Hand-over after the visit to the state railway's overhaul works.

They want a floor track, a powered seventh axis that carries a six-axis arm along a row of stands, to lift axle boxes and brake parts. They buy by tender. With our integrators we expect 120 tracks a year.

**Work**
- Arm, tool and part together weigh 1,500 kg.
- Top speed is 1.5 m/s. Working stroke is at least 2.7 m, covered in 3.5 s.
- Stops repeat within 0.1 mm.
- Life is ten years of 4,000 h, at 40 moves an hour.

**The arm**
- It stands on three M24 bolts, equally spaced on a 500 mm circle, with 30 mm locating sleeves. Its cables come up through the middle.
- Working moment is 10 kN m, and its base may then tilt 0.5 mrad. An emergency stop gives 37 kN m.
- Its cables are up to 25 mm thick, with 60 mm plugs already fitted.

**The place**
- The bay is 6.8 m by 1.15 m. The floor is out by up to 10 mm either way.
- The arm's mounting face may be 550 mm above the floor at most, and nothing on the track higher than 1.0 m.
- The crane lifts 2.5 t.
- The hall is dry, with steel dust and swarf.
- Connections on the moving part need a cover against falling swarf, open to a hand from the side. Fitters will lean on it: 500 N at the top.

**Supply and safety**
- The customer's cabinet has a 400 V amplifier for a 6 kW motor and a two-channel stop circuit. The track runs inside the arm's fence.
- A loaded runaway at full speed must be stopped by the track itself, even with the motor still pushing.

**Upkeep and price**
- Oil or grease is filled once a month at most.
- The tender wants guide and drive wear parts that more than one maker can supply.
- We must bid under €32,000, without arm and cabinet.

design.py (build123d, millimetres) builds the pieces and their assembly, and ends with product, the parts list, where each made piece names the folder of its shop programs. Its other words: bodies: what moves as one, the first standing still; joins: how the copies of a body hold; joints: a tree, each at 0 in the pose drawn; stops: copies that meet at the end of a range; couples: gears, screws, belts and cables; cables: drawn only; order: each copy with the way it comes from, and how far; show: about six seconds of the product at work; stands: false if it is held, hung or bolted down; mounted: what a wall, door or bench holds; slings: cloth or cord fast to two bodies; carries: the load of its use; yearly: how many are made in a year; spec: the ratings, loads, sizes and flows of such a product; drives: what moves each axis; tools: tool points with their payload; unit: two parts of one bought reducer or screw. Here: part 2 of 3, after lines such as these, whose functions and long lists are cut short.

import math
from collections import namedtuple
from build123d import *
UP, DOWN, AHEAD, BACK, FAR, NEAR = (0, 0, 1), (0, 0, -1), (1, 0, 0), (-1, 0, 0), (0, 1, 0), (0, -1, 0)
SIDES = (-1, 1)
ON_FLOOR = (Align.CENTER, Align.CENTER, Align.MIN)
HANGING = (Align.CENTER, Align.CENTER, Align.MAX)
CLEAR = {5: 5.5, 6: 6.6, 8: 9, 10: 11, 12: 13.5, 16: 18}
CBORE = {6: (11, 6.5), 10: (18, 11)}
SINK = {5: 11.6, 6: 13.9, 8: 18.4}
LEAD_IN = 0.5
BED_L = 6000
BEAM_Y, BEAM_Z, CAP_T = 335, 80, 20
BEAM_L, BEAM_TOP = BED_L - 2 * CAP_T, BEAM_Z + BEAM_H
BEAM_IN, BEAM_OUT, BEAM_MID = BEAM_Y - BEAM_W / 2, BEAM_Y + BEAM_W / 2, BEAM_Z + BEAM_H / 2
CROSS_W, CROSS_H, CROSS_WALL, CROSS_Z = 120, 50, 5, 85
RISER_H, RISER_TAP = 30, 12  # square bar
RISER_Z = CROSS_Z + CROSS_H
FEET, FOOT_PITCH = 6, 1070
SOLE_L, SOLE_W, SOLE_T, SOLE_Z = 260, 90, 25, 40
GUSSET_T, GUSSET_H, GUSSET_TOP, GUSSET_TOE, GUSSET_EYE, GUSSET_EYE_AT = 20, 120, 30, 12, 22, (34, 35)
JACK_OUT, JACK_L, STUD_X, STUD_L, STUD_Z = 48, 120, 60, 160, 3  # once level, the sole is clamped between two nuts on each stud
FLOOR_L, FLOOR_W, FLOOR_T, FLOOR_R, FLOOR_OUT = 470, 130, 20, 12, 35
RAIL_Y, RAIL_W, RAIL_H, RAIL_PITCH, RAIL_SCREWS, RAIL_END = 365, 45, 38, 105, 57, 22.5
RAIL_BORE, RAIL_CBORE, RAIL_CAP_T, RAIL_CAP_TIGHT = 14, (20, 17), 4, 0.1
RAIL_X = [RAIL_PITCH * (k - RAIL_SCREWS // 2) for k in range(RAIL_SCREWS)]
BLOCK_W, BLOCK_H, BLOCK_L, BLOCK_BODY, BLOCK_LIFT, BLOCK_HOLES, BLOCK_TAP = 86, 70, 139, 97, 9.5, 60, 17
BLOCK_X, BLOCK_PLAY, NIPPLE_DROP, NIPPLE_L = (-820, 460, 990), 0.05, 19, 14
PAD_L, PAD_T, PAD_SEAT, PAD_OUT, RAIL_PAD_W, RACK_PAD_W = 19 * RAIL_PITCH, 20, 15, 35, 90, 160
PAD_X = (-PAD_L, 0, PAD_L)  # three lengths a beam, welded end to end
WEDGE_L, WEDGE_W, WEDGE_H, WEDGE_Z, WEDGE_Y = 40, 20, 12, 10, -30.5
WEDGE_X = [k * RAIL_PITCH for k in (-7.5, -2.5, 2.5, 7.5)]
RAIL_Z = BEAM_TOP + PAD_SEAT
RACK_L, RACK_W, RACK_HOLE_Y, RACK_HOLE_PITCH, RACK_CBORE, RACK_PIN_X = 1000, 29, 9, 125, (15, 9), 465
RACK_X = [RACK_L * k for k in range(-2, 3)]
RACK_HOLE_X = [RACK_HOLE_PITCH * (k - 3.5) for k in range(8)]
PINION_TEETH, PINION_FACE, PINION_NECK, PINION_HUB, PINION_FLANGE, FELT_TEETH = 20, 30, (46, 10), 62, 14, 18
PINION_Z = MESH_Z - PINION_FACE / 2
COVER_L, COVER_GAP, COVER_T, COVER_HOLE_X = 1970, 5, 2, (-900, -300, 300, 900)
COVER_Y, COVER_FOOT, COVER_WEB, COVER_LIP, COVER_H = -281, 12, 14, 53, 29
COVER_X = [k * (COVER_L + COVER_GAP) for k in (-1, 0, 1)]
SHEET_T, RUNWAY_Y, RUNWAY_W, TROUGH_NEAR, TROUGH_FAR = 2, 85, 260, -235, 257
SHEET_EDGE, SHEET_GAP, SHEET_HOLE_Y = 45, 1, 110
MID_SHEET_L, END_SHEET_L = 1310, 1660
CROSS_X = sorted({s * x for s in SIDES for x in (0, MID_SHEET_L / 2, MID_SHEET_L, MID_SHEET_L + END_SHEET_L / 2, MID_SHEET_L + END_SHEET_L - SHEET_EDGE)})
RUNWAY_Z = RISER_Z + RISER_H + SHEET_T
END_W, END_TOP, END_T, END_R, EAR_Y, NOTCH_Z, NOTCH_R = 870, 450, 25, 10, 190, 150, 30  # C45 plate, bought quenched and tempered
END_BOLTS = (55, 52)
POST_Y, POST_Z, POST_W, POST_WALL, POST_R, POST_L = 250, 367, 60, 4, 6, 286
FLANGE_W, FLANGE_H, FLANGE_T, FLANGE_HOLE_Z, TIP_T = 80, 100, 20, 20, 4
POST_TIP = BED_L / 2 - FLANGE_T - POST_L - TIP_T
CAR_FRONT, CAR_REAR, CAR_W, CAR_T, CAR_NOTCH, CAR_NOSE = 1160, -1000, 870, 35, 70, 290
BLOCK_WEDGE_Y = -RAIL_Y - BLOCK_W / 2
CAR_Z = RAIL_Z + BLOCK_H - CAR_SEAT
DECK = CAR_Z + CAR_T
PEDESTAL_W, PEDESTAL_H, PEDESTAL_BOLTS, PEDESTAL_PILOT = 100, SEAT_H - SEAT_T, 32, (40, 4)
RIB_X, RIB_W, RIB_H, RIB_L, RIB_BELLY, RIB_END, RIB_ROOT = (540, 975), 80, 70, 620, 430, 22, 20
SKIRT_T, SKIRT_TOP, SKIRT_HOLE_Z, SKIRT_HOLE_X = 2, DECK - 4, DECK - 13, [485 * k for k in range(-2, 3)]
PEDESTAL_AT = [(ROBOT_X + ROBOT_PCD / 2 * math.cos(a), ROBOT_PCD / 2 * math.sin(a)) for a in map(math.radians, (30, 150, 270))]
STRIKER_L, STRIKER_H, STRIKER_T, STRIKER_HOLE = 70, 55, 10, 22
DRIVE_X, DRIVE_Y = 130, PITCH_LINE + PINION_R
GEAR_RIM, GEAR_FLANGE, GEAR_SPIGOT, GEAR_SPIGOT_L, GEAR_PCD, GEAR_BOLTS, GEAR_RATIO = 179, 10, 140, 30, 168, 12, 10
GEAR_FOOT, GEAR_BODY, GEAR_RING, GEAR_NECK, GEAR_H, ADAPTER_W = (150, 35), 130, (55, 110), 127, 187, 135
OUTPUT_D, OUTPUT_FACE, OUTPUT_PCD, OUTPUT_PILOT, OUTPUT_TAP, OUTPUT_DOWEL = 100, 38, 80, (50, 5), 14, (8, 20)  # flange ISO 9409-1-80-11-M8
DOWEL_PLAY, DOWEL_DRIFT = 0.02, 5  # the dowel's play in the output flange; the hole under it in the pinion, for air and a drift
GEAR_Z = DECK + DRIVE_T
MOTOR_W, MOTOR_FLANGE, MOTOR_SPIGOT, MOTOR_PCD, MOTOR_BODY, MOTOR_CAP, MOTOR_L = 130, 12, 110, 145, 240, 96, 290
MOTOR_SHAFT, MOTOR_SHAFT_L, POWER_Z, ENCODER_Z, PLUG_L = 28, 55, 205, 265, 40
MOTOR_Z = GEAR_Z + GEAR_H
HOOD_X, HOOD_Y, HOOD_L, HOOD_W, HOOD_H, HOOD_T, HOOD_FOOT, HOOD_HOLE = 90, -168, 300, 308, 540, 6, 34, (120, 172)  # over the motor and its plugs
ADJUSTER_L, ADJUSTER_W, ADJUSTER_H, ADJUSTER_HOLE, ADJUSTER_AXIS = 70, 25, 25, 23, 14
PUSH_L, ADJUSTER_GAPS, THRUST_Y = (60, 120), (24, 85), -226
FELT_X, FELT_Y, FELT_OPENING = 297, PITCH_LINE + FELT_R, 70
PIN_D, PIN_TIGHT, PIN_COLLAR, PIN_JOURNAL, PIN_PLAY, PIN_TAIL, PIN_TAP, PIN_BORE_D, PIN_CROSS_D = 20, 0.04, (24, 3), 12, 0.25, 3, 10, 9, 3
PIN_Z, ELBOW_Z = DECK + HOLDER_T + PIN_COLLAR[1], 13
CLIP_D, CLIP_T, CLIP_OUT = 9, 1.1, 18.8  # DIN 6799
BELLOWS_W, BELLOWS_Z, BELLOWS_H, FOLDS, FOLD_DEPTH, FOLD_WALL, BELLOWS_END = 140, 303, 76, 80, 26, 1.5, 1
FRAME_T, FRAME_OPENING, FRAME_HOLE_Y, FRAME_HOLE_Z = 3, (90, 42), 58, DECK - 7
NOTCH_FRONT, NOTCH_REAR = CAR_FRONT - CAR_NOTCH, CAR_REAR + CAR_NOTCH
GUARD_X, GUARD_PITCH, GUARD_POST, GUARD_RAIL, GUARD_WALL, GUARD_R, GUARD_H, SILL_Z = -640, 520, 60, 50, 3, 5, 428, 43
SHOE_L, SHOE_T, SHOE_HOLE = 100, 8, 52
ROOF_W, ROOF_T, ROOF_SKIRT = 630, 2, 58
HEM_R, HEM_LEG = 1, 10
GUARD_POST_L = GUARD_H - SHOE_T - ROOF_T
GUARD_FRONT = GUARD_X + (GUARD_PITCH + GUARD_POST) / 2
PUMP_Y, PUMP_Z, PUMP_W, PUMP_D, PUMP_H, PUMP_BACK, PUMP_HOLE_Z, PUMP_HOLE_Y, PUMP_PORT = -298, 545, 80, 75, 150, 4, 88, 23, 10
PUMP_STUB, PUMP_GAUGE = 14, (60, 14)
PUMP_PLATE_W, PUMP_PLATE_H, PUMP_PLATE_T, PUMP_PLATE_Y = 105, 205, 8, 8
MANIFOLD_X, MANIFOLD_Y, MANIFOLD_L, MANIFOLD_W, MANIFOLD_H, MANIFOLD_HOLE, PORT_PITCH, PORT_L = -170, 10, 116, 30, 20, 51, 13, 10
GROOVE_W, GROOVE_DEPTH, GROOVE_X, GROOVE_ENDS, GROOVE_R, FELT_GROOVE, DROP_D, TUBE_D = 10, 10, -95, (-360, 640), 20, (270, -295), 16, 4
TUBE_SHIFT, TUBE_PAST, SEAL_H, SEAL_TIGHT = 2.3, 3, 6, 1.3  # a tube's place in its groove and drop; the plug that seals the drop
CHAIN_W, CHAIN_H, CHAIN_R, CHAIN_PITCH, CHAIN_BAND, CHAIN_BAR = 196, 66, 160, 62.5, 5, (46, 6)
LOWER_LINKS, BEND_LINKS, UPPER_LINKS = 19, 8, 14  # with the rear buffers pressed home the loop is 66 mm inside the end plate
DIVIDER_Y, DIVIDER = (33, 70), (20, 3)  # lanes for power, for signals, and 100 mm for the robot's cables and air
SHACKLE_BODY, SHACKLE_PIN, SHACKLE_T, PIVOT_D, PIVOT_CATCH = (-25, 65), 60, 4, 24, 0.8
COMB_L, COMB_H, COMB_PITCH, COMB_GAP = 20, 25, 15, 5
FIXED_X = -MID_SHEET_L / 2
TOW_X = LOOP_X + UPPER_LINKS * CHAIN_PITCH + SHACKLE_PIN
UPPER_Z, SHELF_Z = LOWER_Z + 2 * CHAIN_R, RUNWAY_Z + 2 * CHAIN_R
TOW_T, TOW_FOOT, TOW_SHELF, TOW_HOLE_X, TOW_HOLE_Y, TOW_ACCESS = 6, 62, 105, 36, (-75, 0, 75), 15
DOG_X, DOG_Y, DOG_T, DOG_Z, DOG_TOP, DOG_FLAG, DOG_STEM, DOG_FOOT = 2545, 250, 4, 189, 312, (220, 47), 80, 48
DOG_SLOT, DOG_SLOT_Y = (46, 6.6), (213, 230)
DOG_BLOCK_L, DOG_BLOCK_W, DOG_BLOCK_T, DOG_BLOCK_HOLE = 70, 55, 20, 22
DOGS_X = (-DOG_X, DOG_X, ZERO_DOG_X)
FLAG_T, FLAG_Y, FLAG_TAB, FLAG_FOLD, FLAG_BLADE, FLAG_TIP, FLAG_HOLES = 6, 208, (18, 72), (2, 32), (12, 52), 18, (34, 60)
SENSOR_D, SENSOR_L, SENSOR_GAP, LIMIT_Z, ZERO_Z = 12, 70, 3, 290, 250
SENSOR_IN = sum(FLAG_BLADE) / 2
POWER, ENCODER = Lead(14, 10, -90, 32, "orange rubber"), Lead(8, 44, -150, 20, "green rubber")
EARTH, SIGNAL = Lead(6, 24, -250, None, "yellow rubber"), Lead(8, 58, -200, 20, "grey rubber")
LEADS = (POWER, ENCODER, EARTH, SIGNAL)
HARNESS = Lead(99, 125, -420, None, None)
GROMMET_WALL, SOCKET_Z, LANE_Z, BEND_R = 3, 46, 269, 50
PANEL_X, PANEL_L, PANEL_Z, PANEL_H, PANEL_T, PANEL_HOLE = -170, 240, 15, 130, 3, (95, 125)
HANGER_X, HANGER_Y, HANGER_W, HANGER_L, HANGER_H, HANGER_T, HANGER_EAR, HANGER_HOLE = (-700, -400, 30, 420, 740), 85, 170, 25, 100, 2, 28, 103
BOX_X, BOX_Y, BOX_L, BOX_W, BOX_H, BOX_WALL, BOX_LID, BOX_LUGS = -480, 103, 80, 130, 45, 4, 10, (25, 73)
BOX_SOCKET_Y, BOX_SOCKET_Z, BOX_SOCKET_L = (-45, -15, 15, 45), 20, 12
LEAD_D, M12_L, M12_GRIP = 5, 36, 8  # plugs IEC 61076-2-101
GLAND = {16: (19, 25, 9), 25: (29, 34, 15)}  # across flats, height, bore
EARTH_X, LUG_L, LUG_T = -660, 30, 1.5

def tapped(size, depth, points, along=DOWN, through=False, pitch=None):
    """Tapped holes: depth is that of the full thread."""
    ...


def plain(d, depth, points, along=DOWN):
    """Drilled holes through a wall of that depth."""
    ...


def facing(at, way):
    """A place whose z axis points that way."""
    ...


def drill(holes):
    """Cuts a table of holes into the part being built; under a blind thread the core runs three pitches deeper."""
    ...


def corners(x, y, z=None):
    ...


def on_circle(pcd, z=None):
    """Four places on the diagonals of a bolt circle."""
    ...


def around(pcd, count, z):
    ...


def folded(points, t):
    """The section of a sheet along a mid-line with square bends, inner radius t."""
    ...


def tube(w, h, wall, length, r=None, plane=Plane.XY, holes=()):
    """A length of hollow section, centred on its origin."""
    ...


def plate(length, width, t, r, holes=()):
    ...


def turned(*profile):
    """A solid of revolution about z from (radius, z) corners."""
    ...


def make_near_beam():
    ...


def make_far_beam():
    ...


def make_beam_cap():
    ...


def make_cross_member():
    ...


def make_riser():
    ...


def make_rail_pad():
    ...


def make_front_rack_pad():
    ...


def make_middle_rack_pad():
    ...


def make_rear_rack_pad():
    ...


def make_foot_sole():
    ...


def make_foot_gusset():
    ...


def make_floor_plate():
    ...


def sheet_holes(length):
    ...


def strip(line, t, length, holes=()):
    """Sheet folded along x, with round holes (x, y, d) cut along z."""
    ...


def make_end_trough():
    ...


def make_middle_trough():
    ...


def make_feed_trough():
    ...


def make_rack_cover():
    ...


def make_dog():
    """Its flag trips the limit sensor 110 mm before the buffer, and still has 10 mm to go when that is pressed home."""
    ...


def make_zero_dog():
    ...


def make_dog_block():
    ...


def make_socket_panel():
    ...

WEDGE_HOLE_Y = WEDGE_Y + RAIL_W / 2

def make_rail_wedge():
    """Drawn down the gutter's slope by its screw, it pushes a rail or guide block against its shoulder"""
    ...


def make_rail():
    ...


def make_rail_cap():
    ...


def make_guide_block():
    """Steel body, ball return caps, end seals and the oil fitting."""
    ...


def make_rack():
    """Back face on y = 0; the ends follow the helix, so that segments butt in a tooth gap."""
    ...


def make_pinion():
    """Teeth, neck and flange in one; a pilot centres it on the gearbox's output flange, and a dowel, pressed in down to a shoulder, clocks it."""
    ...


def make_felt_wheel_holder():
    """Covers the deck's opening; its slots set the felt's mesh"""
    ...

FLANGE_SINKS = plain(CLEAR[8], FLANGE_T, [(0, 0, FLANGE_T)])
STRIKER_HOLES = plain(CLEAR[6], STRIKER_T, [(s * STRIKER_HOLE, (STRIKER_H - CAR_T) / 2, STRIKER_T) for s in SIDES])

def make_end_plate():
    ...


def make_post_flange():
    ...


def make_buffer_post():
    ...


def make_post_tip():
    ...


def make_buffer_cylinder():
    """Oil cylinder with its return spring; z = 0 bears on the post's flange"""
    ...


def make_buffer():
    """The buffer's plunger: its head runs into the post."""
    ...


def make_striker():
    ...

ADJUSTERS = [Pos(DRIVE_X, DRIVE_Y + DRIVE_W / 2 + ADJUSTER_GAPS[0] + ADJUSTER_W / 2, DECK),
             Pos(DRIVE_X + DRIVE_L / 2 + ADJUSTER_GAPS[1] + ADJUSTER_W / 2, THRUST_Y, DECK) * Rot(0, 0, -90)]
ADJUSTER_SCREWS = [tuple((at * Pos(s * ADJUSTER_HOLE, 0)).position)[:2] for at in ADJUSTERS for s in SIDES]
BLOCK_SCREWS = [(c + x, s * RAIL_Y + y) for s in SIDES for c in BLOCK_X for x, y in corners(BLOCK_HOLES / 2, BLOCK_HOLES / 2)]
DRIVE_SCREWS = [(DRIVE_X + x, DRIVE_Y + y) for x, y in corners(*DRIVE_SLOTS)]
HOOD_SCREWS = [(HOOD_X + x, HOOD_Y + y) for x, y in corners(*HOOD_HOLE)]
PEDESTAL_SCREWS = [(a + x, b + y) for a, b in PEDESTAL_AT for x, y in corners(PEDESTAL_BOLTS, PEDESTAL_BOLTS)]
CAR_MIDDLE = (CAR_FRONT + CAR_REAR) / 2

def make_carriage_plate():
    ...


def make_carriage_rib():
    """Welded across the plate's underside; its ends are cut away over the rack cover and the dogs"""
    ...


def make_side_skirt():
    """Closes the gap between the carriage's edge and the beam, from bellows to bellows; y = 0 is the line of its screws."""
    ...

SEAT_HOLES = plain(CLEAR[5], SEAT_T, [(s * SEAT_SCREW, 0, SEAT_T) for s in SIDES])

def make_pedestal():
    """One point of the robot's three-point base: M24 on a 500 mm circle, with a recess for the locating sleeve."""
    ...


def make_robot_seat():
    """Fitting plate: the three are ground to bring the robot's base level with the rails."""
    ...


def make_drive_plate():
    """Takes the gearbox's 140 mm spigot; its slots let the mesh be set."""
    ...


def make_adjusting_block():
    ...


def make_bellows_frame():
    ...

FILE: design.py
def bellows(length):
    """Pleated U-shaped cover along x, with a flat cuff at each end."""
    def section(x, inset, wall):
        w, h = BELLOWS_W / 2 - inset, BELLOWS_H - inset
        return Wire.make_polygon([(x, y, z) for y, z in ((-w, 0), (wall - w, 0), (wall - w, h - wall), (w - wall, h - wall), (w - wall, 0), (w, 0), (w, h), (-w, h))])
    step = (length - 4 * BELLOWS_END) / (2 * FOLDS)
    cuff = [(0, 0, FOLD_DEPTH + FOLD_WALL), (BELLOWS_END, 0, FOLD_DEPTH + FOLD_WALL)]
    folds = [(2 * BELLOWS_END + k * step, FOLD_DEPTH * (1 - k % 2), FOLD_WALL) for k in range(2 * FOLDS + 1)]
    with BuildPart() as part:
        add(Solid.make_loft([section(*row) for row in cuff + folds + [(length - x, *rest) for x, *rest in cuff[::-1]]], ruled=True), clean=False)
    return part.part


def make_front_bellows():
    return bellows(BED_L / 2 - NOTCH_FRONT - 2 * FRAME_T)


def make_rear_bellows():
    return bellows(BED_L / 2 + NOTCH_REAR - 2 * FRAME_T)


# ---- Guard ----

SHOE_HOLES = [(SHOE_HOLE, 0, CLEAR[10]), (0, 0, 12)]  # screw, vent
PUMP_TAPS = tapped(6, PUMP_PLATE_T, [(y - PUMP_PLATE_Y, z, PUMP_PLATE_T) for y, z in corners(PUMP_HOLE_Y, PUMP_HOLE_Z)], through=True)
GUARD_RAIL_HOLES = plain(5, GUARD_WALL, [(0, 0, -GUARD_RAIL / 2)], UP)  # vent
HEM_OUT = HEM_R + ROOF_T
HEM_Z = ROOF_SKIRT - HEM_OUT
ROOF_LINE = [((ROOF_T - ROOF_W) / 2, HEM_Z), ((ROOF_T - ROOF_W) / 2, ROOF_T / 2), ((ROOF_W - ROOF_T) / 2, ROOF_T / 2), ((ROOF_W - ROOF_T) / 2, HEM_Z)]
ROOF_FLAT = ROOF_W - 4 * ROOF_T
HEM_L = ROOF_W - 4 * HEM_OUT - 2  # also the width of the two skirts folded last, whose punch passes between the hems


def make_guard_post():
    return tube(GUARD_POST, GUARD_POST, GUARD_WALL, GUARD_POST_L, GUARD_R)


def make_guard_rail():
    return tube(GUARD_RAIL, GUARD_RAIL, GUARD_WALL, GUARD_PITCH - GUARD_POST, GUARD_R, Plane.YZ, GUARD_RAIL_HOLES)


def make_guard_shoe():
    with BuildPart() as part:
        with BuildSketch():
            with Locations(((SHOE_L - GUARD_POST) / 2, 0)):
                RectangleRounded(SHOE_L, GUARD_POST, GUARD_R)
            for x, y, d in SHOE_HOLES:
                with Locations((x, y)):
                    Circle(d / 2, mode=Mode.SUBTRACT)
        extrude(amount=SHOE_T)
    return part.part


def make_guard_roof():
    """A tray, built skirts up; their rims are hemmed inward, so that a hand meets no cut edge."""
    with BuildPart() as part:
        for plane, width in ((Plane.YZ, ROOF_FLAT), (Plane.XZ, HEM_L)):
            with BuildSketch(plane):
                add(folded(ROOF_LINE, ROOF_T))
            extrude(amount=width / 2, both=True)
            with BuildSketch(plane):
                with Locations((ROOF_W / 2 - HEM_OUT, HEM_Z)):
                    Circle(HEM_OUT)
                    Circle(HEM_R, mode=Mode.SUBTRACT)
                    Rectangle(2 * HEM_OUT, HEM_OUT, align=(Align.CENTER, Align.MAX), mode=Mode.SUBTRACT)
                    with Locations((-HEM_R, 0)):
                        Rectangle(ROOF_T, HEM_LEG, align=Align.MAX)
                mirror(about=Plane.YZ)
            extrude(amount=HEM_L / 2, both=True)
    return part.part


def make_pump_plate():
    return plate(PUMP_PLATE_W, PUMP_PLATE_H, PUMP_PLATE_T, 6, PUMP_TAPS)


HOOD_LINE = [(-HOOD_W / 2 - HOOD_FOOT, HOOD_T / 2), ((HOOD_T - HOOD_W) / 2, HOOD_T / 2), ((HOOD_T - HOOD_W) / 2, HOOD_H - HOOD_T / 2),
             ((HOOD_W - HOOD_T) / 2, HOOD_H - HOOD_T / 2), ((HOOD_W - HOOD_T) / 2, HOOD_T / 2), (HOOD_W / 2 + HOOD_FOOT, HOOD_T / 2)]
HOOD_HOLES = [(x, y, CLEAR[8]) for x, y in corners(*HOOD_HOLE)]


def make_motor_hood():
    """Keeps swarf off the motor's plugs; its ends are open for a hand and for air, and it comes off before the drive. Folded as two halves, butt-welded along the middle of the top."""
    return strip(HOOD_LINE, HOOD_T, HOOD_L, HOOD_HOLES)


# ---- Brackets ----

TOW_RISE = SHELF_Z - DECK - TOW_T / 2
TOW_LINE = [(-TOW_FOOT, TOW_T / 2), (-TOW_T / 2, TOW_T / 2), (-TOW_T / 2, TOW_RISE), (-TOW_SHELF, TOW_RISE)]
TOW_HOLES = [(y, -TOW_HOLE_X, CLEAR[8]) for y in TOW_HOLE_Y]
TOW_SHELF_HOLES = (tapped(6, TOW_T, [(s * SHEET_HOLE_Y, CAR_REAR - TOW_X, SHELF_Z - DECK) for s in SIDES], through=True)
                   + plain(TOW_ACCESS, TOW_T, [(x, y, SHELF_Z - DECK) for x, y, _ in TOW_HOLES]))
HANGER_LINE = [(s * y, z) for s, turn in ((-1, 1), (1, -1)) for y, z in
               [(HANGER_W / 2 + HANGER_EAR, HANGER_H - HANGER_T / 2), (HANGER_W / 2, HANGER_H - HANGER_T / 2), (HANGER_W / 2, HANGER_T / 2)][::turn]]
HANGER_HOLES = [(0, s * HANGER_HOLE, CLEAR[6]) for s in SIDES]
FLAG_LINE = [(-FLAG_BLADE[1], FLAG_T / 2), (FLAG_T / 2, FLAG_T / 2), (FLAG_T / 2, FLAG_TAB[1])]
SENSOR_HOLE = SENSOR_D + 0.5


def make_chain_bracket():
    """A channel on the deck's rear edge; the driver reaches its screws through holes in the shelf."""
    with BuildPart() as part:
        add(strip(TOW_LINE, TOW_T, RUNWAY_W, TOW_HOLES))
        drill(TOW_SHELF_HOLES)
    return part.part


def make_cable_hanger():
    return strip(HANGER_LINE, HANGER_T, HANGER_L, HANGER_HOLES)


def sensor_bracket(hand, heights):
    """A blade beside the dogs, folded back under the plate from a tab on its edge; x = 0 is the plate's underside."""
    drop, (gap, fold) = CAR_Z - min(heights) + FLAG_TIP, FLAG_FOLD
    with BuildPart() as part:
        with BuildSketch(Plane.YZ.offset(hand * gap)):
            add(folded(FLAG_LINE, FLAG_T))
        extrude(amount=hand * (fold - gap))
        with Locations((hand * (gap - CAR_T) / 2, FLAG_T / 2, sum(FLAG_TAB) / 2)):
            Box(CAR_T + gap, FLAG_T, FLAG_TAB[1] - FLAG_TAB[0])
        with Locations((hand * (drop + fold) / 2, -SENSOR_IN, FLAG_T / 2)):
            Box(drop - fold, FLAG_BLADE[1] - FLAG_BLADE[0], FLAG_T)
        fillet(part.edges().filter_by(Axis.Z).group_by(Axis.X)[0 if hand < 0 else -1], 8)
        drill(plain(SENSOR_HOLE, FLAG_T, [(hand * (CAR_Z - z), -SENSOR_IN, FLAG_T) for z in heights])
              + plain(CLEAR[6], FLAG_T, [(-hand * CAR_T / 2, 0, z) for z in FLAG_HOLES], FAR))
    return part.part


def make_front_sensor_bracket():
    return sensor_bracket(1, (LIMIT_Z, ZERO_Z))


def make_rear_sensor_bracket():
    return sensor_bracket(-1, (LIMIT_Z,))


# ---- Bought units ----

RUN = 0.05  # play of a unit's turning part in its bearings
OUTPUT_LINE = [(OUTPUT_D / 2, -OUTPUT_FACE), (OUTPUT_D / 2, -10), (55, -10), (55, 30), (48, 30), (48, 100)]
INPUT_LINE = [(8, 70), (8, 112), (34, 112), (34, 124), (28, 124), (28, GEAR_H - 12)]
ROTOR_LINE = [(17.5, -6), (17.5, 35), (36, 35), (36, 175), (15, 175), (15, 200), (45, 200), (45, 208), (8, 208), (8, 258), (24, 258), (24, 261)]
ADAPTER_TAPS = tapped(8, 20, on_circle(MOTOR_PCD, GEAR_H), through=True)
OUTPUT_TAPS = tapped(8, OUTPUT_TAP, around(OUTPUT_PCD, GEAR_BOLTS, -OUTPUT_FACE)[1:], UP)


def room(line, low, high):
    """The room round a turning part."""
    steps = [(r + RUN, z + RUN * (1 if a[0] > b[0] else -1)) for (r, z), a, b in zip(line[1:-1], line, line[2:])]
    return turned((0, low), (line[0][0] + RUN, low), *steps, (line[-1][0] + RUN, high), (0, high))


def make_gearbox():
    """Bearing housing with its mounting rim, ring gear and motor adapter; z = 0 is the rim's face."""
    r, s, rim, foot = GEAR_BODY / 2, GEAR_SPIGOT / 2, GEAR_RIM / 2, GEAR_FOOT[0] / 2
    with BuildPart() as part:
        add(turned((0, -GEAR_SPIGOT_L), (s - 1, -GEAR_SPIGOT_L), (s, 1 - GEAR_SPIGOT_L), (s, 0), (rim, 0), (rim, GEAR_FLANGE), (foot, GEAR_FLANGE), (foot, GEAR_FOOT[1]),
                   (r, GEAR_RING[0] - 3), (r - 3, GEAR_RING[0]), (r - 3, GEAR_RING[1]), (r - 1, GEAR_RING[1] + 2), (r - 1, GEAR_NECK), (0, GEAR_NECK)))
        drill(plain(CLEAR[6], GEAR_FLANGE, around(GEAR_PCD, GEAR_BOLTS, GEAR_FLANGE)))
        with BuildSketch(Plane.XY.offset(GEAR_NECK)):
            RectangleRounded(ADAPTER_W, ADAPTER_W, 8)
        extrude(amount=GEAR_H - GEAR_NECK)
        add(room(OUTPUT_LINE, -GEAR_SPIGOT_L, OUTPUT_LINE[-1][1] + RUN), mode=Mode.SUBTRACT)
        add(room(INPUT_LINE, OUTPUT_LINE[-1][1], GEAR_H), mode=Mode.SUBTRACT)
        drill(plain(MOTOR_SPIGOT + 0.04, 8, [(0, 0, GEAR_H)]) + ADAPTER_TAPS)
    return part.part


def make_gearbox_output():
    """Planet carrier and output flange."""
    with BuildPart() as part:
        add(turned((0, -OUTPUT_FACE), *OUTPUT_LINE, (0, OUTPUT_LINE[-1][1])))
        drill(OUTPUT_TAPS + plain(OUTPUT_PILOT[0], OUTPUT_PILOT[1] + 1, [(0, 0, -OUTPUT_FACE)], UP)
              + plain(OUTPUT_DOWEL[0] + DOWEL_PLAY, OUTPUT_DOWEL[1] / 2 + 1, [(OUTPUT_PCD / 2, 0, -OUTPUT_FACE)], UP)
              + plain(2 * INPUT_LINE[0][0] + 0.4, 30.2, [(0, 0, OUTPUT_LINE[-1][1])]))
    return part.part


def motor_shaft_section(play=0):
    with BuildSketch() as section:
        Circle(MOTOR_SHAFT / 2 + play)
        Rectangle(MOTOR_SHAFT / 2 + 3 + play, 8 + 2 * play, align=(Align.MIN, Align.CENTER))
    return section.sketch


def make_gearbox_input():
    """Sun shaft and keyed hub."""
    with BuildPart() as part:
        add(turned((0, INPUT_LINE[0][1]), *INPUT_LINE, (0, INPUT_LINE[-1][1])))
        with BuildSketch(Plane.XY.offset(GEAR_H)):
            add(motor_shaft_section(0.01))
        extrude(amount=-MOTOR_SHAFT_L - 2, mode=Mode.SUBTRACT)
    return part.part


def make_motor():
    """Stator, brake and encoder housings with their two sockets; z = 0 is the flange's face."""
    # Fitted last, on the gearbox's open adapter
    with BuildPart() as part:
        with BuildSketch():
            RectangleRounded(MOTOR_W, MOTOR_W, 10)
            with Locations(*on_circle(MOTOR_PCD)):
                Circle(CLEAR[8] / 2, mode=Mode.SUBTRACT)
        extrude(amount=MOTOR_FLANGE)
        for low, high, inset in ((MOTOR_FLANGE, 35, 0), (35, 180, 2), (180, MOTOR_BODY, 0)):
            with BuildSketch(Plane.XY.offset(low)):
                RegularPolygon(MOTOR_W / 2 - 4 - inset, 8, major_radius=False, rotation=22.5)
            extrude(amount=high - low)
        Cylinder(MOTOR_CAP / 2, MOTOR_L, align=ON_FLOOR)
        fillet(part.edges().sort_by(Axis.Z)[-1], 8)
        Cylinder(MOTOR_SPIGOT / 2, 6, align=HANGING)
        with Locations(facing((0, 0, POWER_Z), BACK)):
            Cylinder(POWER.socket / 2, MOTOR_W / 2 + 15, align=ON_FLOOR)
        with Locations(facing((0, 0, ENCODER_Z), FAR)):
            Cylinder(ENCODER.socket / 2, MOTOR_W / 2 + 15, align=ON_FLOOR)
        add(room(ROTOR_LINE, -6, ROTOR_LINE[-1][1] + RUN), mode=Mode.SUBTRACT)
    return part.part


def make_motor_rotor():
    """Shaft with its key, magnet core, brake disc and encoder disc."""
    with BuildPart() as part:
        add(turned((0, ROTOR_LINE[0][1]), *ROTOR_LINE, (0, ROTOR_LINE[-1][1])))
        with BuildSketch(Plane.XY.offset(-6)):
            add(motor_shaft_section())
        extrude(amount=6 - MOTOR_SHAFT_L)
    return part.part


def angled_plug(lead):
    """Its ring screws on the socket along z; the lead leaves along -y."""
    r = lead.socket / 2
    with BuildPart() as part:
        Cylinder(r + 4, 16, align=ON_FLOOR)
        Cylinder(r, PLUG_L + r, align=ON_FLOOR)
        fillet(part.edges().sort_by(Axis.Z)[-1], r / 2)
        with Locations(facing((0, 0, PLUG_L - 4), NEAR)):
            Cylinder(r - 3, PLUG_L, align=ON_FLOOR)
        drill(plain(lead.socket, 12, [(0, 0, 0)], UP) + plain(lead.d + 0.5, 12, [(0, -PLUG_L, PLUG_L - 4)], FAR))
    return part.part


def m12_plug(d):
    """Its ring screws on a socket that ends at z = 0; a lead of that diameter leaves along z."""
    with BuildPart() as part:
        add(turned((0, -M12_GRIP), (7.5, -M12_GRIP), (7.5, 4), (7, 4), (7, 16), (d / 2 + 1.5, M12_L - M12_GRIP), (0, M12_L - M12_GRIP)))
        drill(plain(SENSOR_D, M12_GRIP, [(0, 0, 0)]) + plain(d + 0.5, 12, [(0, 0, M12_L - M12_GRIP)]))
    return part.part


def panel_socket(lead):
    """Keyed round socket; its tail goes through the panel along -z and grips the lead."""
    r = lead.socket / 2
    with BuildPart() as part:
        with BuildSketch():
            RegularPolygon(r + 3, 6, major_radius=False)
        extrude(amount=5)
        Cylinder(r, 28, align=ON_FLOOR)
        Cylinder(r, 24, align=HANGING)
        with BuildSketch(Plane.XY.offset(28)):
            Circle(r - 2)
            with Locations((0, r - 2)):
                Rectangle(3, 3, mode=Mode.SUBTRACT)
            with PolarLocations(r / 2, 6):
                Circle(r / 12, mode=Mode.SUBTRACT)
        extrude(amount=-14, mode=Mode.SUBTRACT)
        drill(plain(lead.d + 0.5, 20, [(0, 0, -24)], UP))
    return part.part


def make_pump():
    """Oil pump with its reservoir, level gauge, filler cap, outlet, socket and back plate; z stands out from the back plate, y is up."""
    with BuildPart() as part:
        with BuildSketch():
            RectangleRounded(PUMP_W - 16, 2 * PUMP_HOLE_Z + 20, 6)
            with Locations(*corners(PUMP_HOLE_Y, PUMP_HOLE_Z)):
                Circle(CLEAR[6] / 2, mode=Mode.SUBTRACT)
        extrude(amount=PUMP_BACK)
        for low, high, inset in ((-PUMP_H / 2, PUMP_H / 2, 2), (-PUMP_H / 2, 10 - PUMP_H / 2, 0), (PUMP_H / 2 - 14, PUMP_H / 2, 0)):
            with BuildSketch(Plane.XZ.offset(-low)):
                with Locations((0, PUMP_D / 2 + inset)):
                    RectangleRounded(PUMP_W - 2 * inset, PUMP_D - 4 * inset, 8)
            extrude(amount=low - high)
        with Locations(facing((0, PUMP_H / 2, PUMP_D / 2), FAR)):
            Cylinder(14, 26, align=ON_FLOOR)
        with BuildSketch(Plane.XY.offset(PUMP_D)):
            with Locations((0, -PUMP_H / 8)):
                SlotOverall(*PUMP_GAUGE, rotation=90)
        extrude(amount=-4, mode=Mode.SUBTRACT)
        with Locations(*[facing((s * PUMP_PORT, -PUMP_H / 2, PUMP_D / 2), NEAR) for s in SIDES]):
            Cylinder(SENSOR_D / 2, PUMP_STUB, align=ON_FLOOR)
        drill(plain(TUBE_D, PORT_L, [(-PUMP_PORT, -PUMP_H / 2 - PUMP_STUB, PUMP_D / 2)], FAR))
    return part.part


PORTS = [(k - 3) * PORT_PITCH for k in range(7)]


def make_oil_distributor():
    with BuildPart() as part:
        Box(MANIFOLD_W, MANIFOLD_L, MANIFOLD_H, align=ON_FLOOR)
        for at in [facing((-MANIFOLD_W / 2, 0, MANIFOLD_H / 2), BACK), *[facing((MANIFOLD_W / 2, y, MANIFOLD_H / 2), AHEAD) for y in PORTS]]:
            with BuildSketch(at):
                RegularPolygon(5, 6, major_radius=False)
                Circle(TUBE_D / 2, mode=Mode.SUBTRACT)
            extrude(amount=PORT_L)
        drill(plain(CLEAR[5], MANIFOLD_H, [(0, s * MANIFOLD_HOLE, MANIFOLD_H) for s in SIDES]))
    return part.part


def make_oil_fitting():
    """Swivel elbow; the tube enters along +y."""
    with BuildPart() as part:
        with BuildSketch():
            RegularPolygon(6, 6, major_radius=False)
        extrude(amount=ELBOW_Z + 5)
        Cylinder(5, PIN_TAP - 3, align=HANGING)
        with Locations(facing((0, 0, ELBOW_Z), NEAR)):
            Cylinder(TUBE_D, PORT_L + 4, align=ON_FLOOR)
        drill(plain(TUBE_D, PORT_L + 4, [(0, 0, ELBOW_Z)], NEAR) + plain(TUBE_D + 1, ELBOW_Z + PIN_TAP, [(0, 0, ELBOW_Z + 3)]))
    return part.part


def make_cable_chain():
    """Two bands of inner and outer link plates with a bar above and below each link and dividers in every second; the origin is the loop's centre."""
    bend = [(-CHAIN_R * math.sin(a), -CHAIN_R * math.cos(a)) for a in (k * math.pi / BEND_LINKS for k in range(BEND_LINKS + 1))]
    pins = [*[(k * CHAIN_PITCH, -CHAIN_R) for k in range(LOWER_LINKS, 0, -1)], *bend, *[(k * CHAIN_PITCH, CHAIN_R) for k in range(1, UPPER_LINKS + 1)]]
    links = [Location(((a[0] + b[0]) / 2, (a[1] + b[1]) / 2), math.degrees(math.atan2(b[1] - a[1], b[0] - a[0]))) for a, b in zip(pins, pins[1:])]
    with BuildPart() as part:
        for k in (0, 1):
            with BuildSketch(Plane.XZ.offset(CHAIN_W / 2 - k * CHAIN_BAND)):
                with Locations(*links[1 - k::2]):
                    SlotCenterToCenter(CHAIN_PITCH - 8, CHAIN_H - 1)
            extrude(amount=-CHAIN_BAND)
        with BuildSketch(Plane.XZ.offset(CHAIN_W / 2 - CHAIN_BAND)):
            with Locations(pins[0], pins[-1]):
                Circle(PIVOT_D / 2)
        extrude(amount=PIVOT_CATCH)
        mirror(about=Plane.XZ)
        with BuildSketch(Plane.XZ):
            with Locations(*links), Locations(*[(0, s * (CHAIN_H - CHAIN_BAR[1]) / 2) for s in SIDES]):
                Rectangle(*CHAIN_BAR)
        extrude(amount=CHAIN_W / 2 - CHAIN_BAND, both=True)
        with BuildSketch(*[Plane.XZ.offset(RUNWAY_Y - y) for y in DIVIDER_Y]):
            with Locations(*links[1::2]):
                Rectangle(DIVIDER[0], CHAIN_H - CHAIN_BAR[1])
        extrude(amount=DIVIDER[1] / 2, both=True)
    return part.part


def make_chain_end():
    """Its cheeks spring over the pivots of the last link; the cables are laid in from above, plugs and all, and tied to its comb."""
    with BuildPart() as part:
        with BuildSketch(Plane.XZ.offset(CHAIN_W / 2)):
            with Locations((-SHACKLE_PIN, CHAIN_H / 2)):
                SlotCenterPoint((SHACKLE_PIN / 2, 0), (0, 0), CHAIN_H - 1)
                Circle(PIVOT_D / 2 + 0.05, mode=Mode.SUBTRACT)
        extrude(amount=0.1 - CHAIN_BAND)
        mirror(about=Plane.XZ)
        with BuildSketch(Plane.YZ.offset(SHACKLE_BODY[0])):
            Rectangle(CHAIN_W, CHAIN_H, align=(Align.CENTER, Align.MIN))
            with Locations((0, CHAIN_BAR[1])):
                Rectangle(CHAIN_W - 4 * CHAIN_BAND, CHAIN_H, align=(Align.CENTER, Align.MIN), mode=Mode.SUBTRACT)
        extrude(amount=SHACKLE_BODY[1] - SHACKLE_BODY[0])
        with GridLocations(1, COMB_PITCH, 1, 11):
            Box(COMB_L, COMB_PITCH - COMB_GAP, COMB_H, align=ON_FLOOR)
        Box(30, 2 * SHEET_HOLE_Y + 20, SHACKLE_T, align=ON_FLOOR)
        drill(plain(CLEAR[6], SHACKLE_T, [(0, s * SHEET_HOLE_Y, SHACKLE_T) for s in SIDES]))
    return part.part


# Sockets for the signal cable, the three sensors and the pump
BOX_SOCKETS = [*[((-BOX_L / 2 - BOX_SOCKET_L, y, BOX_SOCKET_Z), BACK) for y in BOX_SOCKET_Y], ((0, -BOX_W / 2 - BOX_SOCKET_L, BOX_SOCKET_Z), NEAR)]


def make_junction_box():
    """Sealed box with fixing lugs, a screwed lid and five wired M12 sockets."""
    with BuildPart() as part:
        with BuildSketch():
            RectangleRounded(BOX_L, BOX_W, 8)
        extrude(amount=BOX_H - BOX_LID)
        with BuildSketch(Plane.XY.offset(BOX_H)):
            RectangleRounded(BOX_L + 2, BOX_W + 2, 9)
        extrude(amount=-BOX_LID)
        with Locations(*corners(BOX_L / 2 - 8, BOX_W / 2 - 8, BOX_H)):
            Cylinder(3.5, 2, align=ON_FLOOR)
        with Locations((0, 0, BOX_H / 2)):
            Box(BOX_L - 2 * BOX_WALL, BOX_W - 2 * BOX_WALL, BOX_H - 2 * BOX_WALL, mode=Mode.SUBTRACT)
        with BuildSketch():
            with Locations(*[(s * BOX_LUGS[0], 0) for s in SIDES]):
                SlotCenterToCenter(2 * BOX_LUGS[1], 16, rotation=90)
        extrude(amount=BOX_WALL)
        with Locations(*[facing(*socket) for socket in BOX_SOCKETS]):
            Cylinder(SENSOR_D / 2, BOX_SOCKET_L, align=HANGING)
        drill(plain(CLEAR[6], BOX_WALL, corners(*BOX_LUGS, BOX_WALL)))
    return part.part


def make_sensor():
    """Inductive sensor, M12 x 1; its face is z = 0, and its tail takes a plug."""
    with BuildPart() as part:
        Cylinder(SENSOR_D / 2, SENSOR_L, align=HANGING)
        chamfer(part.edges().filter_by(GeomType.CIRCLE), LEAD_IN)
    return part.part


def gland(d):
    flats, height, bore = GLAND[d]
    with BuildPart() as part:
        add(turned((0, -8), (d / 2, -8), (d / 2, height - 4), (bore / 2 + 1, height), (0, height)))
        for low, high in ((0, 4), (7, height - 6)):
            with BuildSketch(Plane.XY.offset(low)):
                RegularPolygon(flats / 2, 6, major_radius=False)
            extrude(amount=high - low)
        Hole(bore / 2)
    return part.part


def grommet(lead):
    bore = (lead.d + 1) / 2
    neck, lip = bore + GROMMET_WALL, bore + GROMMET_WALL + 1.5
    return turned((bore, 2), (bore, -SHEET_T - 2), (neck, -SHEET_T - 2), (lip, -SHEET_T), (neck, -SHEET_T), (neck, 0), (lip + 1, 0), (lip, 2))


def drop_seal(*lanes):
    """Flanged rubber plug that shuts an oil drop round its tubes."""
    r = (DROP_D + SEAL_TIGHT) / 2
    with BuildPart() as part:
        add(turned((0, -1.5), (r + 2, -1.5), (r + 2, 0), (r, 0), (r, SEAL_H - 1), (r - 1, SEAL_H), (0, SEAL_H)))
        with Locations(*[(TUBE_PAST, y) for y in lanes]):
            Hole(TUBE_D / 2)
    return part.part


def make_ring_lug():
    with BuildPart() as part:
        with BuildSketch():
            Circle(6)
            Rectangle(LUG_L / 2 + 2, 8, align=(Align.MIN, Align.CENTER))
        extrude(amount=LUG_T)
        with Locations((LUG_L / 2, 0, 0)):
            Box(LUG_L / 2, 9, 9, align=(Align.MIN, Align.CENTER, Align.MIN))
        drill(plain(6.4, LUG_T, [(0, 0, LUG_T)]) + plain(EARTH.d + 0.4, 10, [(LUG_L, 0, 4.5)], BACK))
    return part.part


def make_circlip():
    with BuildPart() as part:
        with BuildSketch():
            Circle(CLIP_OUT / 2)
            Circle(CLIP_D / 2, mode=Mode.SUBTRACT)
            Rectangle(CLIP_OUT, CLIP_D - 1.4, align=(Align.MIN, Align.CENTER), mode=Mode.SUBTRACT)
        extrude(amount=CLIP_T)
    return part.part


# ---- Standard fasteners ----

SOCKET_HEAD = {5: (8.5, 4), 6: (10, 5), 8: (13, 6), 10: (16, 8), 12: (18, 10), 16: (24, 14)}  # head, key
BUTTON_HEAD = {5: (9.5, 2.75, 3), 6: (10.5, 3.3, 4), 8: (14, 4.4, 5)}
HEX_HEAD = {10: (16, 6.4), 24: (36, 15)}
NUT = {6: (10, 5.2), 10: (16, 8.4), 12: (18, 6), 16: (24, 14.8), 20: (26, 6), 24: (36, 21.5), 32: (38, 7)}
WASHER = {12: (13, 24, 2.5), 16: (17, 30, 3)}
LOCK_WASHER = {6: (6.4, 11, 0.7)}
THIN_NUT_H = 8


def socket_screw(head, top, key, d, length):
    with BuildPart() as part:
        add(turned((0, -length), (d / 2 - 0.6, -length), (d / 2, 0.6 - length), *head, (0, top)))
        with BuildSketch(Plane.XY.offset(top)):
            RegularPolygon(key / 2, 6, major_radius=False)
        extrude(amount=-0.55 * max(top, d / 2), mode=Mode.SUBTRACT)
    return part.part


def cap_screw(d, length):
    head, key = SOCKET_HEAD[d]
    return socket_screw([(d / 2, 0), (head / 2, 0), (head / 2, 0.9 * d), (0.44 * head, d)], d, key, d, length)


def button_screw(d, length):
    head, top, key = BUTTON_HEAD[d]
    return socket_screw([(d / 2, 0), (head / 2, 0), (head / 2, 0.15 * top), (0.4 * head, 0.65 * top), (0.24 * head, top)], top, key, d, length)


def sunk_screw(d, length):
    return socket_screw([(d / 2, -0.62 * d), (1.12 * d, 0)], 0, BUTTON_HEAD[d][2], d, length)


def sunk(hole, d):
    """Where a countersunk screw seats in its hole."""
    return Pos(*hole.at) * Pos(0, 0, 1.12 * d - SINK[d] / 2)


def hex_bolt(d, length):
    with BuildPart() as part:
        with BuildSketch():
            RegularPolygon(HEX_HEAD[d][0] / 2, 6, major_radius=False)
        extrude(amount=HEX_HEAD[d][1])
        add(rod(d, length))
    return part.part


def rod(d, length):
    return turned((0, 0), (0, -length), (d / 2 - 0.6, -length), (d / 2, 0.6 - length), (d / 2, 0))


def dowel(d, length):
    return turned((0, 0), (0.4 * d, 0), (d / 2, 0.1 * d), (d / 2, length - 0.1 * d), (0.4 * d, length), (0, length))


def nut(d, height=None):
    with BuildPart() as part:
        with BuildSketch():
            RegularPolygon(NUT[d][0] / 2, 6, major_radius=False)
            Circle(d / 2, mode=Mode.SUBTRACT)
        extrude(amount=height or NUT[d][1])
    return part.part


def washer(bore, out, t):
    return turned((bore / 2, 0), (out / 2, 0), (out / 2, t), (bore / 2, t))


# ---- Places ----

TURNS = (Rot(0, 0, 180), Rot(0, 0, 0))  # near side, far side
ENDS = (Rot(0, 0, 0), Rot(0, 0, 180))  # front, rear
FOOT_AT = [turn * Pos((k - (FEET - 1) / 2) * FOOT_PITCH, BEAM_OUT, 0) for turn in TURNS for k in range(FEET)]
STUD_AT = [foot * Pos(s * STUD_X, JACK_OUT, 0) for foot in FOOT_AT for s in SIDES]
SOLE_TOP = SOLE_Z + SOLE_T
RAIL_AT = [turn * Pos(0, RAIL_Y, RAIL_Z) for turn in TURNS]
RAIL_SCREW_AT = [rail * Pos(x, 0, RAIL_H) for rail in RAIL_AT for x in RAIL_X]
WEDGE_AT = [rail * Pos(c + x, -RAIL_W / 2, WEDGE_Z - PAD_SEAT) for rail in RAIL_AT for c in PAD_X for x in WEDGE_X]
BLOCK_WEDGE_AT = [Pos(x, BLOCK_WEDGE_Y, RAIL_Z + BLOCK_H + PAD_SEAT - WEDGE_Z) * Rot(0, 180, 0) for x in BLOCK_X]
RACK_AT = [Pos(x, -BEAM_IN, RAIL_Z) for x in RACK_X]

SHEETS = ((-MID_SHEET_L - END_SHEET_L / 2, END_SHEET_L), (-MID_SHEET_L / 2, MID_SHEET_L), (MID_SHEET_L / 2, MID_SHEET_L), (MID_SHEET_L + END_SHEET_L / 2, END_SHEET_L))
SHEET_AT = [Pos(c, RUNWAY_Y, RUNWAY_Z - SHEET_T) for c, _ in SHEETS]
SHEET_SCREW_AT = [Pos(c + x, RUNWAY_Y + y, RUNWAY_Z) for c, length in SHEETS for x, y, _ in sheet_holes(length) if c + x != FIXED_X]
CHAIN_END_AT = [Pos(FIXED_X, RUNWAY_Y, RUNWAY_Z), Pos(TOW_X, RUNWAY_Y, SHELF_Z)]
END_AT = [end * facing((BED_L / 2, 0, 0), AHEAD) for end in ENDS]
POST_AT = [end * Pos(s * POST_Y, POST_Z, 0) for end in END_AT for s in SIDES]
FRAME_AT = [turn * facing((x, s * RAIL_Y, BELLOWS_Z), AHEAD) for turn, x in
            ((ENDS[0], NOTCH_FRONT), (ENDS[1], -BED_L / 2), (ENDS[1], -NOTCH_REAR), (ENDS[0], -BED_L / 2)) for s in (SIDES if turn is ENDS[0] else SIDES[::-1])]
STRIKER_AT = [end * facing((x, s * POST_Y, DECK - STRIKER_H / 2), AHEAD) for end, x in zip(ENDS, (CAR_FRONT, -CAR_REAR)) for s in SIDES]
SEAT_AT = [Pos(x, y, DECK + PEDESTAL_H) for x, y in PEDESTAL_AT]
SKIRT_AT = [Pos(CAR_MIDDLE, 0, SKIRT_HOLE_Z) * end * facing((0, -CAR_W / 2, 0), NEAR) for end in ENDS]
DRIVE_AT = Pos(DRIVE_X, DRIVE_Y, 0)
GUARD_AT = [Pos(GUARD_X, 0, DECK) * end * Pos(GUARD_PITCH / 2, s * GUARD_PITCH / 2, 0) for end in ENDS for s in SIDES]
GUARD_RAIL_AT = [Pos(GUARD_X, 0, DECK + z) * Rot(0, 0, a) * Pos(0, GUARD_PITCH / 2, 0) for z in (SILL_Z, GUARD_H - ROOF_T - GUARD_RAIL / 2) for a in (0, 180, 90, 270)]
PUMP_AT = facing((GUARD_FRONT + PUMP_PLATE_T, PUMP_Y, PUMP_Z), AHEAD)
DOG_AT = [Pos(x, 0, DOG_Z) for x in DOGS_X]
PANEL_AT = facing((PANEL_X, BEAM_OUT + PANEL_T, PANEL_Z), NEAR)
SOCKET_AT = {lead: facing((lead.socket_x, BEAM_OUT + PANEL_T, SOCKET_Z), FAR) for lead in LEADS}
FLAG_AT = [Location(Plane((x, FLAG_Y, CAR_Z), (0, 0, -hand), NEAR)) for x, hand in ((CAR_FRONT, 1), (CAR_REAR, -1))]
SENSORS = [(CAR_FRONT - SENSOR_IN, LIMIT_Z), (CAR_FRONT - SENSOR_IN, ZERO_Z), (CAR_REAR + SENSOR_IN, LIMIT_Z)]
SENSOR_FACE = DOG_Y - SENSOR_GAP
BOX_AT = Pos(BOX_X, BOX_Y, DECK)
PUMP_X, PUMP_FOOT = GUARD_FRONT + PUMP_PLATE_T + PUMP_D / 2, PUMP_Z - PUMP_H / 2 - PUMP_STUB
M12_AT = [*[BOX_AT * facing(*socket) for socket in BOX_SOCKETS], *[facing((x, SENSOR_FACE - SENSOR_L, z), NEAR) for x, z in SENSORS], facing((PUMP_X, PUMP_Y + PUMP_PORT, PUMP_FOOT), DOWN)]
PLUG_OUT = MOTOR_W / 2 + 3
LUG_AT = [facing((EARTH.socket_x, BEAM_OUT, SOCKET_Z), NEAR) * Rot(0, 0, -90), Pos(EARTH_X, EARTH.lane, DECK) * Rot(0, 0, 180)]

if __name__ == "__main__":
    beam_cap, cross_member, riser, rail_pad, sole, gusset, floor_plate = (make() for make in (
        make_beam_cap, make_cross_member, make_riser, make_rail_pad, make_foot_sole, make_foot_gusset, make_floor_plate))
    end_trough, rack_cover, dog, dog_block, wedge, rail, rail_cap, block, rack = (make() for make in (
        make_end_trough, make_rack_cover, make_dog, make_dog_block, make_rail_wedge, make_rail, make_rail_cap, make_guide_block, make_rack))
    end_plate, post_flange, post, post_tip, buffer, striker, frame, front_bellows, rear_bellows = (make() for make in (
        make_end_plate, make_post_flange, make_buffer_post, make_post_tip, make_buffer, make_striker, make_bellows_frame, make_front_bellows, make_rear_bellows))
    pedestal, seat, adjuster, guard_post, guard_rail, shoe, hanger, chain_end, sensor, lug = (make() for make in (
        make_pedestal, make_robot_seat, make_adjusting_block, make_guard_post, make_guard_rail, make_guard_shoe, make_cable_hanger, make_chain_end, make_sensor, make_ring_lug))
    rib, skirt, damper, lead_plug = make_carriage_rib(), make_side_skirt(), make_buffer_cylinder(), m12_plug(LEAD_D)
    m5x30, m6x12, m6x16, m6x25, m6x65, m8x20, m8x25, m8x30, m8x40, m10x30, m12x35, m12x40, m16x45, m16x60 = (cap_screw(*size) for size in (
        (5, 30), (6, 12), (6, 16), (6, 25), (6, 65), (8, 20), (8, 25), (8, 30), (8, 40), (10, 30), (12, 35), (12, 40), (16, 45), (16, 60)))
    button5, button6, sunk6, stud, jack, pin = button_screw(5, 12), button_screw(6, 12), sunk_screw(6, 20), rod(16, STUD_L), hex_bolt(24, JACK_L), dowel(8, 40)
    nuts, washers = {d: nut(d) for d in NUT}, {d: washer(*WASHER[d]) for d in WASHER}
    small_socket, small_grommet, thin_nut, toothed = panel_socket(ENCODER), grommet(ENCODER), nut(16, THIN_NUT_H), washer(*LOCK_WASHER[6])
    assembly = Compound(children=[
        *[at * Pos(0, FLOOR_OUT, 0) * floor_plate for at in FOOT_AT],  # Floor plate
        *[at * Pos(0, 0, STUD_Z + STUD_L) * stud for at in STUD_AT],  # Foot stud
        *[at * Pos(0, 0, SOLE_Z - THIN_NUT_H) * thin_nut for at in STUD_AT],  # Back nut
        TURNS[0] * Pos(0, BEAM_Y, BEAM_MID) * make_near_beam(),  # Near beam-1
        Pos(0, BEAM_Y, BEAM_MID) * make_far_beam(),  # Far beam-1
        *[end * facing((BEAM_L / 2, s * BEAM_Y, BEAM_MID), AHEAD) * beam_cap for end in ENDS for s in SIDES],  # Beam cap
        *[Pos(x, 0, CROSS_Z + CROSS_H / 2) * cross_member for x in CROSS_X],  # Cross member
        *[Pos(x, RUNWAY_Y + s * SHEET_HOLE_Y, RISER_Z + RISER_H / 2) * riser for x in CROSS_X for s in SIDES],  # Riser
        *[Pos(x, RAIL_Y, BEAM_TOP) * rail_pad for x in PAD_X],  # Rail pad
        TURNS[0] * Pos(PAD_X[0], RAIL_Y, BEAM_TOP) * make_front_rack_pad(),  # Front rack pad-1
        TURNS[0] * Pos(PAD_X[1], RAIL_Y, BEAM_TOP) * make_middle_rack_pad(),  # Middle rack pad-1
        TURNS[0] * Pos(PAD_X[2], RAIL_Y, BEAM_TOP) * make_rear_rack_pad(),  # Rear rack pad-1
        *[at * facing((s * (SOLE_L / 2 - 2 - GUSSET_T / 2) - GUSSET_T / 2, 0, SOLE_TOP), AHEAD) * gusset for at in FOOT_AT for s in SIDES],  # Foot gusset
        *[at * Pos(0, SOLE_W / 2, SOLE_Z) * sole for at in FOOT_AT],  # Foot sole
        *[at * Pos(0, JACK_OUT, FLOOR_T + JACK_L) * jack for at in FOOT_AT],  # Levelling screw
        *[at * Pos(0, JACK_OUT, SOLE_TOP) * nuts[24] for at in FOOT_AT],  # Levelling nut
        *[at * Pos(0, 0, SOLE_TOP) * washers[16] for at in STUD_AT],  # Stud washer
        *[at * Pos(0, 0, SOLE_TOP + WASHER[16][2]) * nuts[16] for at in STUD_AT],  # Stud nut
        *[at * end_trough for at in SHEET_AT[::3]],  # End trough
        SHEET_AT[1] * make_feed_trough(),  # Feed trough-1
        SHEET_AT[2] * make_middle_trough(),  # Middle trough-1
        *[at * button6 for at in SHEET_SCREW_AT],  # Trough screw
        Pos(POWER.socket_x, POWER.lane, RUNWAY_Z) * grommet(POWER),  # Large grommet-1
        *[Pos(lead.socket_x, lead.lane, RUNWAY_Z) * small_grommet for lead in (ENCODER, SIGNAL)],  # Small grommet
        Pos(EARTH.socket_x, EARTH.lane, RUNWAY_Z) * grommet(EARTH),  # Earth grommet-1
        Pos(HARNESS.socket_x, HARNESS.lane, RUNWAY_Z) * grommet(HARNESS),  # Harness grommet-1
        *[at * rail for at in RAIL_AT],  # Rail
        *[at * wedge for at in WEDGE_AT + BLOCK_WEDGE_AT],  # Rail wedge
        *[at * Pos(0, WEDGE_HOLE_Y, WEDGE_H - CBORE[6][1]) * m6x16 for at in WEDGE_AT + BLOCK_WEDGE_AT],  # Wedge screw
        *[at * Pos(0, 0, -RAIL_CBORE[1]) * m12x35 for at in RAIL_SCREW_AT],  # Rail screw
        *[at * rail_cap for at in RAIL_SCREW_AT],  # Rail cap
        *[at * rack for at in RACK_AT],  # Rack
        *[at * Pos(x, RACK_HOLE_Y, RACK_W - RACK_CBORE[1]) * m8x30 for at in RACK_AT for x in RACK_HOLE_X],  # Rack screw
        *[at * Pos(s * RACK_PIN_X, RACK_HOLE_Y, RACK_W - 41) * pin for at in RACK_AT for s in SIDES],  # Rack dowel
        *[Pos(x, COVER_Y, BEAM_TOP + PAD_T) * rack_cover for x in COVER_X],  # Rack cover
        *[Pos(c + x, COVER_Y, BEAM_TOP + PAD_T + COVER_T) * button5 for c in COVER_X for x in COVER_HOLE_X],  # Cover screw
        *[at * Pos(0, BEAM_IN, 0) * dog_block for at in DOG_AT],  # Dog block
        *[at * facing((s * DOG_BLOCK_HOLE, BEAM_IN - DOG_BLOCK_W, -DOG_BLOCK_T / 2), NEAR) * m6x65 for at in DOG_AT for s in SIDES],  # Dog block screw
        *[at * Pos(0, DOG_Y, 0) * dog for at in DOG_AT[:2]],  # Dog
        DOG_AT[2] * Pos(0, DOG_Y, 0) * make_zero_dog(),  # Zero dog-1
        *[at * Pos(0, y, DOG_T) * m6x16 for at in DOG_AT for y in DOG_SLOT_Y],  # Dog screw
        PANEL_AT * make_socket_panel(),  # Socket panel-1
        *[facing((PANEL_X + s * PANEL_HOLE[0], BEAM_OUT + PANEL_T, PANEL_HOLE[1]), FAR) * m8x20 for s in SIDES],  # Panel screw
        SOCKET_AT[POWER] * panel_socket(POWER),  # Power socket-1
        SOCKET_AT[ENCODER] * small_socket,  # Encoder socket-1
        SOCKET_AT[SIGNAL] * small_socket,  # Signal socket-1
        SOCKET_AT[POWER] * Pos(0, 0, -PANEL_T - NUT[32][1]) * nuts[32],  # Large socket nut-1
        *[SOCKET_AT[lead] * Pos(0, 0, -PANEL_T - NUT[20][1]) * nuts[20] for lead in (ENCODER, SIGNAL)],  # Small socket nut
        *[at * lug for at in LUG_AT],  # Earth lug
        *[at * Pos(0, 0, LUG_T) * toothed for at in LUG_AT],  # Earth washer
        *[at * Pos(0, 0, LUG_T + LOCK_WASHER[6][2]) * m6x12 for at in LUG_AT],  # Earth screw
        SOCKET_AT[EARTH] * nuts[6],  # Earth nut-1
        *[at * end_plate for at in END_AT],  # End plate
        *[at * Pos(s * BEAM_Y + y, BEAM_MID + z, END_T) * m16x45 for at in END_AT for s in SIDES for y, z in corners(*END_BOLTS)],  # End plate screw
        *[at * Pos(0, 0, -FLANGE_T) * post_flange for at in POST_AT],  # Post flange
        *[at * Pos(0, 0, -FLANGE_T - POST_L / 2) * post for at in POST_AT],  # Buffer post
        *[at * Pos(0, 0, POST_TIP - BED_L / 2) * post_tip for at in POST_AT],  # Post tip
        *[at * facing((0, 0, -FLANGE_T), DOWN) * damper for at in POST_AT],  # Buffer cylinder
        *[at * facing((0, 0, -FLANGE_T), DOWN) * buffer for at in POST_AT],  # Buffer
        *[at * Pos(0, 0, -FLANGE_T) * sunk(FLANGE_SINKS[0], 8) * sunk_screw(8, 30) for at in POST_AT],  # Buffer screw
        *[at * Pos(0, s * FLANGE_HOLE_Z, END_T) * m12x40 for at in POST_AT for s in SIDES],  # Post screw
        *[Pos(x, s * RAIL_Y, RAIL_Z) * ENDS[x == BLOCK_X[-1]] * block for s in SIDES for x in BLOCK_X],  # Guide block
        Pos(0, 0, CAR_Z) * make_carriage_plate(),  # Carriage plate-1
        *[facing((x, 0, CAR_Z), DOWN) * Rot(0, 0, 90) * rib for x in RIB_X],  # Carriage rib
        *[Pos(x, y, DECK - CBORE[10][1]) * m10x30 for x, y in BLOCK_SCREWS],  # Block screw
        *[Pos(x, y, DECK) * pedestal for x, y in PEDESTAL_AT],  # Pedestal
        *[facing((x, y, CAR_Z), DOWN) * m16x60 for x, y in PEDESTAL_SCREWS],  # Pedestal screw
        *[at * seat for at in SEAT_AT],  # Robot seat
        *[at * sunk(hole, 5) * sunk_screw(5, 16) for at in SEAT_AT for hole in SEAT_HOLES],  # Seat screw
        *[at * skirt for at in SKIRT_AT],  # Side skirt
        *[at * Pos(x, 0, SKIRT_T) * button5 for at in SKIRT_AT for x in SKIRT_HOLE_X],  # Skirt screw
        *[at * striker for at in STRIKER_AT],  # Striker
        *[at * sunk(hole, 6) * sunk6 for at in STRIKER_AT for hole in STRIKER_HOLES],  # Striker screw
        DRIVE_AT * Pos(0, 0, DECK) * make_drive_plate(),  # Drive plate-1
        *[Pos(x, y, GEAR_Z) * washers[12] for x, y in DRIVE_SCREWS],  # Drive washer
        *[Pos(x, y, GEAR_Z + WASHER[12][2]) * m12x40 for x, y in DRIVE_SCREWS],  # Drive screw
        DRIVE_AT * Pos(0, 0, GEAR_Z) * make_gearbox(),  # Gearbox-1
        DRIVE_AT * Pos(0, 0, GEAR_Z) * make_gearbox_output(),  # Gearbox output-1
        DRIVE_AT * Pos(0, 0, GEAR_Z) * make_gearbox_input(),  # Gearbox input-1
        *[DRIVE_AT * Pos(*p) * m6x25 for p in around(GEAR_PCD, GEAR_BOLTS, GEAR_Z + GEAR_FLANGE)],  # Gearbox screw
        DRIVE_AT * Pos(OUTPUT_PCD / 2, 0, GEAR_Z - OUTPUT_FACE - OUTPUT_DOWEL[1] / 2) * dowel(*OUTPUT_DOWEL),  # Pinion dowel-1
        DRIVE_AT * Pos(0, 0, PINION_Z) * make_pinion(),  # Pinion-1
        *[DRIVE_AT * facing(p, DOWN) * m8x25 for p in around(OUTPUT_PCD, GEAR_BOLTS, GEAR_Z - OUTPUT_FACE - PINION_FLANGE)[1:]],  # Pinion screw
        DRIVE_AT * Pos(0, 0, MOTOR_Z) * make_motor(),  # Motor-1
        DRIVE_AT * Pos(0, 0, MOTOR_Z) * make_motor_rotor(),  # Motor rotor-1
        *[DRIVE_AT * Pos(*p) * m8x25 for p in on_circle(MOTOR_PCD, MOTOR_Z + MOTOR_FLANGE)],  # Motor screw
        DRIVE_AT * Rot(0, 0, 180) * facing((PLUG_OUT, 0, MOTOR_Z + POWER_Z), AHEAD) * angled_plug(POWER),  # Power plug-1
        DRIVE_AT * Rot(0, 0, 90) * facing((PLUG_OUT, 0, MOTOR_Z + ENCODER_Z), AHEAD) * angled_plug(ENCODER),  # Encoder plug-1
        Pos(HOOD_X, HOOD_Y, DECK) * make_motor_hood(),  # Motor hood-1
        *[Pos(x, y, DECK + HOOD_T) * m8x20 for x, y in HOOD_SCREWS],  # Hood screw
        *[at * adjuster for at in ADJUSTERS],  # Adjusting block
        *[Pos(x, y, DECK + ADJUSTER_H) * m8x40 for x, y in ADJUSTER_SCREWS],  # Adjusting block screw
        ADJUSTERS[0] * facing((0, PUSH_L[0] - ADJUSTER_GAPS[0] - ADJUSTER_W / 2, ADJUSTER_AXIS), FAR) * hex_bolt(10, PUSH_L[0]),  # Mesh screw-1
        ADJUSTERS[1] * facing((0, PUSH_L[1] - ADJUSTER_GAPS[1] - ADJUSTER_W / 2, ADJUSTER_AXIS), FAR) * hex_bolt(10, PUSH_L[1]),  # Thrust screw-1
        *[at * facing((0, ADJUSTER_W / 2, ADJUSTER_AXIS), FAR) * nuts[10] for at in ADJUSTERS],  # Adjusting nut
        Pos(FELT_X, FELT_Y, DECK) * make_felt_wheel_holder(),  # Felt wheel holder-1
